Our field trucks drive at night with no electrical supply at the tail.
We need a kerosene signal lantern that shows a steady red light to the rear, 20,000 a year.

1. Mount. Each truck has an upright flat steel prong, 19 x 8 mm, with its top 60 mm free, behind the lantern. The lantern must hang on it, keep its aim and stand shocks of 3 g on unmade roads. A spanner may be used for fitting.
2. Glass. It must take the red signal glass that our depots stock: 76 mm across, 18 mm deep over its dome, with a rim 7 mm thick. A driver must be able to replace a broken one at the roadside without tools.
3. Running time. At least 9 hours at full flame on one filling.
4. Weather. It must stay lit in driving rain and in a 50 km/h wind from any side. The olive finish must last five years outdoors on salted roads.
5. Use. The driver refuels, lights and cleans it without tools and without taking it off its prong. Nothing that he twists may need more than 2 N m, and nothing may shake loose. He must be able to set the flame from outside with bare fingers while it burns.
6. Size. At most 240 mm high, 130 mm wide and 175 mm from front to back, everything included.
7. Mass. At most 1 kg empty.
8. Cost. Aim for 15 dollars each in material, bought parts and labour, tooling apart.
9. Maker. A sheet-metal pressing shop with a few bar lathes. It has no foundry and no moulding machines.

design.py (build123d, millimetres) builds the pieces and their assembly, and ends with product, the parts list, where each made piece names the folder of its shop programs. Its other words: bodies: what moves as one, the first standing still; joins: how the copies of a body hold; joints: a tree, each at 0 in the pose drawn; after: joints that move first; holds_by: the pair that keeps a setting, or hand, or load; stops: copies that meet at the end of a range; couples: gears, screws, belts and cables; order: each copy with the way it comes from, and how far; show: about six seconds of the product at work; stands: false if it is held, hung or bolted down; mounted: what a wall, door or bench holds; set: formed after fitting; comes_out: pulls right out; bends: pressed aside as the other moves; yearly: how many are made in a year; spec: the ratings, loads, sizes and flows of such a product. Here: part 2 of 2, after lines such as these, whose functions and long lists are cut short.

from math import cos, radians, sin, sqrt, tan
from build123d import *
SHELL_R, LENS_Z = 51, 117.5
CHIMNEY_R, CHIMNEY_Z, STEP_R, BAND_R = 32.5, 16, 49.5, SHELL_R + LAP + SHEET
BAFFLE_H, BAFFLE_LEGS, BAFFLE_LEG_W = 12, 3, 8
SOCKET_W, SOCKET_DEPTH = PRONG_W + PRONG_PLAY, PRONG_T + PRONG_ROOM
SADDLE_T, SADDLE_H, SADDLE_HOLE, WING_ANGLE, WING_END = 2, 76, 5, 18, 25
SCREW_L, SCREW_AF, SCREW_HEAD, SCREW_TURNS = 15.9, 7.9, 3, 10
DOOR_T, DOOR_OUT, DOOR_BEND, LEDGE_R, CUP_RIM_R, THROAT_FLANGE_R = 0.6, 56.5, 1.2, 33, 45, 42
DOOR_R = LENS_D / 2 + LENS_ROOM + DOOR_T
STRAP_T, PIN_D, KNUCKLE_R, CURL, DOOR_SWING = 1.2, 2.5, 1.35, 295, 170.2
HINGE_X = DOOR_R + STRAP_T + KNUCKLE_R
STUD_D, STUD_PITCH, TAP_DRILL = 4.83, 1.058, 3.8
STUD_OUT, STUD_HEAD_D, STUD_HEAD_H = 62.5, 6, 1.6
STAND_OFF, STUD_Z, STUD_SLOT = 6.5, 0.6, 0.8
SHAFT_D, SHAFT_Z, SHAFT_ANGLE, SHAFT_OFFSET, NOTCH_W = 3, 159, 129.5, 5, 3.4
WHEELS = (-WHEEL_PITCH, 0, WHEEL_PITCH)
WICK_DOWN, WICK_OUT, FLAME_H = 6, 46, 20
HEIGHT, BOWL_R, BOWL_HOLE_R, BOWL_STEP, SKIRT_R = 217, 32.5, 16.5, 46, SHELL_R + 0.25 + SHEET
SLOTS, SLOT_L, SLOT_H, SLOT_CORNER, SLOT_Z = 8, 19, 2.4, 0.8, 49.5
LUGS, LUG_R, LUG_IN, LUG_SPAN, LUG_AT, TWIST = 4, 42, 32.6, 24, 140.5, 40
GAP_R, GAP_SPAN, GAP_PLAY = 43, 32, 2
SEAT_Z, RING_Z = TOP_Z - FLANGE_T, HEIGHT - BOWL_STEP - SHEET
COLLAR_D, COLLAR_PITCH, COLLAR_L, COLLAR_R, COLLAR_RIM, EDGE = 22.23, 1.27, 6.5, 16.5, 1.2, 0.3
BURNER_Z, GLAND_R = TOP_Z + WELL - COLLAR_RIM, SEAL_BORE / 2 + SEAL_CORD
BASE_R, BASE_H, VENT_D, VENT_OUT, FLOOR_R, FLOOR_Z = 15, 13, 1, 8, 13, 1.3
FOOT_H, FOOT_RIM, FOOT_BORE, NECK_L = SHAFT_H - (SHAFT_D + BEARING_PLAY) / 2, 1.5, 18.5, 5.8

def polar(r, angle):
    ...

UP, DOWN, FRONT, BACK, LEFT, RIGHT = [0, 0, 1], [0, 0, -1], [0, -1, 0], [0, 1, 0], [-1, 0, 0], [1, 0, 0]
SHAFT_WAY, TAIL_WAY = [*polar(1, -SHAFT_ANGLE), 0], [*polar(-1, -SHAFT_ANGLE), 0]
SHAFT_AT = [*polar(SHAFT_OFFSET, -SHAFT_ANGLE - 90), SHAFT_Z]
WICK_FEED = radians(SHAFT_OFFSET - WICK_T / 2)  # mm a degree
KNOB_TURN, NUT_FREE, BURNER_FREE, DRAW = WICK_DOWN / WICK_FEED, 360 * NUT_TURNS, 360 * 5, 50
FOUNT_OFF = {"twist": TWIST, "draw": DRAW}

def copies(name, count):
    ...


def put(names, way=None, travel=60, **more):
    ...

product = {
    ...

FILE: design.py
    "bodies": {
        "frame": ["Shell-1"],
        "door": ["Door cup-1", "Door frame-1", "Door leaf-1", "Lens gasket-1", "Lens-1", "Lens ring-1",
                 "Tapped boss-2", "Stud-1", *copies("Band rivet", 2)],
        "nut": ["Nut-1"],
        "screw": ["Clamp screw-1", "Lock nut-1"],  # the lock nut is slackened first and tightened last
        "fount": ["Fount bowl-1", "Bayonet ring-1", "Tank spring-1"],
        "tank": ["Tank-1", "Tank top-1", "Collar-1", "Burner seal-1"],
        "burner": ["Burner foot-1", "Burner base-1", "Burner floor-1", "Wick tube-1"],
        "cone": ["Burner cone-1"],
        "raiser": ["Wick shaft-1", "Wick knob-1", *copies("Wick wheel", len(WHEELS)), *copies("Wheel spacer", len(WHEELS) - 1)],
        "wick": ["Wick-1"],
    },

    "joins": [
        ["Chimney-1", "Cap spider-1", "crimp"], ["Rain cap-1", "Cap spider-1", "crimp"],
        ["Door frame-1", "Door cup-1", "crimp"], ["Burner base-1", "Burner foot-1", "crimp"],
        # spot and projection welds
        ["Flue-1", "Chimney-1", "weld"], ["Baffle-1", "Flue-1", "weld"], ["Socket-1", "Saddle-1", "weld"],
        ["Tapped boss-1", "Socket-1", "weld"],
        # silver braze; the burner has no soft solder
        ["Burner floor-1", "Burner foot-1", "solder"], ["Burner floor-1", "Wick tube-1", "solder"],
        ["Tapped boss-2", "Door cup-1", "solder"],
        # soft solder, tin-silver, which melts at 220 C
        ["Saddle-1", "Shell-1", "solder"], ["Throat-1", "Shell-1", "solder"], ["Bayonet flange-1", "Shell-1", "solder"],
        ["Chimney-1", "Shell-1", "solder"], ["Air plate-1", "Shell-1", "solder"], ["Body leaf-1", "Throat-1", "solder"],
        ["Tank top-1", "Tank-1", "solder"], ["Collar-1", "Tank top-1", "solder"], ["Bayonet ring-1", "Fount bowl-1", "solder"],
        # joined cold
        ["Lens ring-1", "Door frame-1", "snap"],
        ["Stud-1", "Tapped boss-2", "glue"],  # thread lock
        ["Wick shaft-1", "Wick knob-1", "glue"],  # heat-proof epoxy
        *[[name, "Wick shaft-1", "press"] for name in copies("Wick wheel", len(WHEELS))],
    ],

    "joints": [
        {"name": "door", "type": "hinge", "on": "frame", "moves": "door", "at": [HINGE_X, -DOOR_OUT, LENS_Z], "axis": UP,
         "range": [0, DOOR_SWING], "after": {"nut": NUT_FREE}, "holds_by": ["Nut-1", "Fork-1"]},
        {"name": "nut", "type": "screw", "on": "door", "moves": "nut", "at": [-DOOR_R - STAND_OFF, -STUD_OUT, LENS_Z],
         "axis": LEFT, "pitch": STUD_PITCH, "range": [0, NUT_FREE]},
        # at 0 the screw bears on the vehicle's prong
        {"name": "clamp", "type": "screw", "on": "frame", "moves": "screw", "axis": BACK, "pitch": STUD_PITCH,
         "at": [0, SHELL_R + SADDLE_T + SOCKET_DEPTH, LENS_Z], "range": [0, 360 * SCREW_TURNS], "comes_out": True},
        {"name": "draw", "type": "slide", "on": "frame", "moves": "tank", "at": [0, 0, SEAT_Z], "axis": UP,
         "range": [0, DRAW], "after": {"twist": TWIST}, "comes_out": True, "holds_by": "hand"},
        {"name": "twist", "type": "hinge", "on": "tank", "moves": "fount", "at": [0, 0, SEAT_Z], "axis": UP,
         "range": [0, TWIST], "holds_by": ["Catch spring-1", "Bayonet ring-1"]},
        {"name": "fill", "type": "screw", "on": "tank", "moves": "burner", "at": [0, 0, BURNER_Z], "axis": DOWN,
         "pitch": COLLAR_PITCH, "range": [0, BURNER_FREE], "after": FOUNT_OFF, "comes_out": True},
        {"name": "clean", "type": "slide", "on": "burner", "moves": "cone", "at": [0, 0, SHAFT_Z], "axis": DOWN,
         "range": [0, BASE_H - FOOT_RIM], "after": FOUNT_OFF, "comes_out": True, "holds_by": ["Burner cone-1", "Burner base-1"]},
        # knob and wick have no stops: past WICK_DOWN the limp wick folds into the tank
        {"name": "knob", "type": "hinge", "on": "burner", "moves": "raiser", "at": SHAFT_AT, "axis": SHAFT_WAY,
         "range": [-WICK_OUT / WICK_FEED, KNOB_TURN]},
        {"name": "wick", "type": "slide", "on": "burner", "moves": "wick", "at": [0, 0, SHAFT_Z], "axis": DOWN,
         "range": [-WICK_DOWN, WICK_OUT], "comes_out": True, "holds_by": ["Wick-1", "Wick wheel-2"]},
    ],

    "couples": [{"follows": "wick", "drive": "knob", "ratio": -WICK_FEED, "between": ["Wick-1", "Wick wheel-2"], "friction": True}],
    "stops": [
        {"joint": "door", "at": 0, "between": ["Door cup-1", "Throat-1"]},
        {"joint": "door", "at": DOOR_SWING, "between": ["Door frame-1", "Body leaf-1"]},
        {"joint": "nut", "at": 0, "between": ["Nut-1", "Fork-1"]},
        {"joint": "nut", "at": NUT_FREE, "between": ["Nut-1", "Stud-1"]},
        {"joint": "draw", "at": 0, "between": ["Tank top-1", "Bayonet flange-1"]},
        {"joint": "fill", "at": 0, "between": ["Burner foot-1", "Collar-1"]},
        {"joint": "clean", "at": 0, "between": ["Burner cone-1", "Burner foot-1"]},
        {"joint": "twist", "at": 0, "between": ["Bayonet ring-1", "Stop-1"]},
        {"joint": "twist", "at": TWIST, "between": ["Bayonet ring-1", "Stop-1"]},
    ],
    "stands": False,
    "mounted": ["Socket-1"],
    "bends": [["Catch spring-1", "Bayonet ring-1"]],
    "spec": {
        "size": [None, None, HEIGHT], "grams": 875, "use": "vehicle, outdoor",
        # the flame of up to 115 W is no piece: these are the hottest spots of what it heats
        "hot": {"Wick-1": 350, "Burner cone-1": 350, "Wick tube-1": 250, "Burner base-1": 150, "Burner floor-1": 150,
                "Burner foot-1": 110, "Baffle-1": 300, "Flue-1": 230, "Chimney-1": 160, "Cap spider-1": 160, "Rain cap-1": 160},
        "work": [{"drive": "knob", "by": "finger", "out": "wick", "travel": 10, "newtons": 3}],
        "loads": [{"joint": "twist", "newton_metres": 1.5}, {"joint": "knob", "newton_metres": 0.08}, {"in": "Tank-1", "bar": 0.2}],
        "flows": [{"of": "air", "in": [*polar(GAP_R, 180 / SLOTS), HEIGHT - SLOT_Z], "out": [0, 0, CHIMNEY_Z + BAFFLE_H / 2]}],
    },
    "order": [
        {"group": "throat", "steps": [
            put("Throat-1"), put("Body leaf-1", RIGHT), put(copies("Strap rivet", 2), RIGHT),
            put("Fork-1", LEFT), put(copies("Fork rivet", 2), LEFT)]},
        {"group": "lock", "steps": [
            put("Bayonet flange-1"), put("Stop-1", DOWN), put("Catch spring-1", DOWN), put(copies("Catch rivet", 2), DOWN)]},
        {"group": "top", "steps": [
            put("Cap spider-1"), put("Chimney-1", UP), put("Flue-1", UP, 70), put("Baffle-1", UP, 70),
            put("Rain cap-1", DOWN)]},
        {"group": "door", "steps": [
            put("Door cup-1"), put("Tapped boss-2", LEFT), put("Door leaf-1", RIGHT),
            *[put(name, LEFT, 20) for name in copies("Band rivet", 2)], put("Door frame-1", FRONT)]},
        {"group": "mount", "steps": [put("Socket-1"), put("Tapped boss-1", BACK), put("Saddle-1", FRONT)]},
        {"group": "screw", "steps": [put("Clamp screw-1"), put("Lock nut-1", FRONT, 20)]},
        put("Shell-1"), put("@lock", DOWN, 100), put("Air plate-1", DOWN, 100),
        # the saddle's rivets are set on a horn in the open shell; the reflector's is upset through the empty boss
        put("@mount", BACK), *[put(name, BACK) for name in copies("Saddle rivet", 4)],
        put("Reflector-1", path=[[0, -5, 0], [0, 0, -100]]), put("Reflector rivet-1", FRONT, 20), put("@top", DOWN),
        put("@throat", FRONT), put("@screw", BACK, 20),
        put("@door", FRONT), put("Hinge pin-1", UP, 20), put("Nut-1", LEFT, 20), put("Stud-1", LEFT, 20),
        put("Lens gasket-1", FRONT), put("Lens-1", FRONT), put("Lens ring-1", FRONT),
        {"group": "raiser", "steps": [
            put("Wick knob-1"), put("Wick shaft-1", TAIL_WAY, 20),
            *[put(name, TAIL_WAY, 30)
              for name in ("Wick wheel-3", "Wheel spacer-2", "Wick wheel-2", "Wheel spacer-1", "Wick wheel-1")]]},
        {"group": "burner", "steps": [
            put("Burner foot-1"), put("Burner floor-1", DOWN), put("Wick tube-1", DOWN),
            put("@raiser", path=[[*polar(1.7, -SHAFT_ANGLE - 90), 0], [0, 0, -50]]),
            put("Burner base-1", DOWN), put("Wick-1", UP, 80), put("Burner cone-1", DOWN)]},
        {"group": "tank", "steps": [put("Tank top-1"), put("Collar-1", DOWN), put("Tank-1", UP)]},
        {"group": "fount", "steps": [
            put("Fount bowl-1"), put("Tank spring-1", DOWN), put("@tank", DOWN), put("Bayonet ring-1", DOWN),
            put("Burner seal-1", DOWN), put("@burner", DOWN)]},
        put("@fount", UP, turn={"at": [0, 0, SEAT_Z], "axis": UP, "angle": TWIST}),  # only bowl and ring turn
    ],
    "show": [
        {"move": {"twist": TWIST}, "seconds": 0.4}, {"move": {"draw": DRAW}, "seconds": 0.5},
        {"move": {"fill": 720}, "seconds": 0.6}, {"move": {"fill": 0}, "seconds": 0.6},
        {"move": {"draw": 0}, "seconds": 0.4}, {"move": {"twist": 0}, "seconds": 0.4},
        {"move": {"nut": NUT_FREE}, "seconds": 0.6}, {"move": {"door": 110}, "seconds": 0.8},
        {"move": {"knob": -KNOB_TURN}, "seconds": 0.6}, {"light": True, "seconds": 0.4},
        {"move": {"knob": 0}, "seconds": 0.5}, {"move": {"door": 0}, "seconds": 0.8}, {"move": {"nut": 0}, "seconds": 0.6},
    ],
}
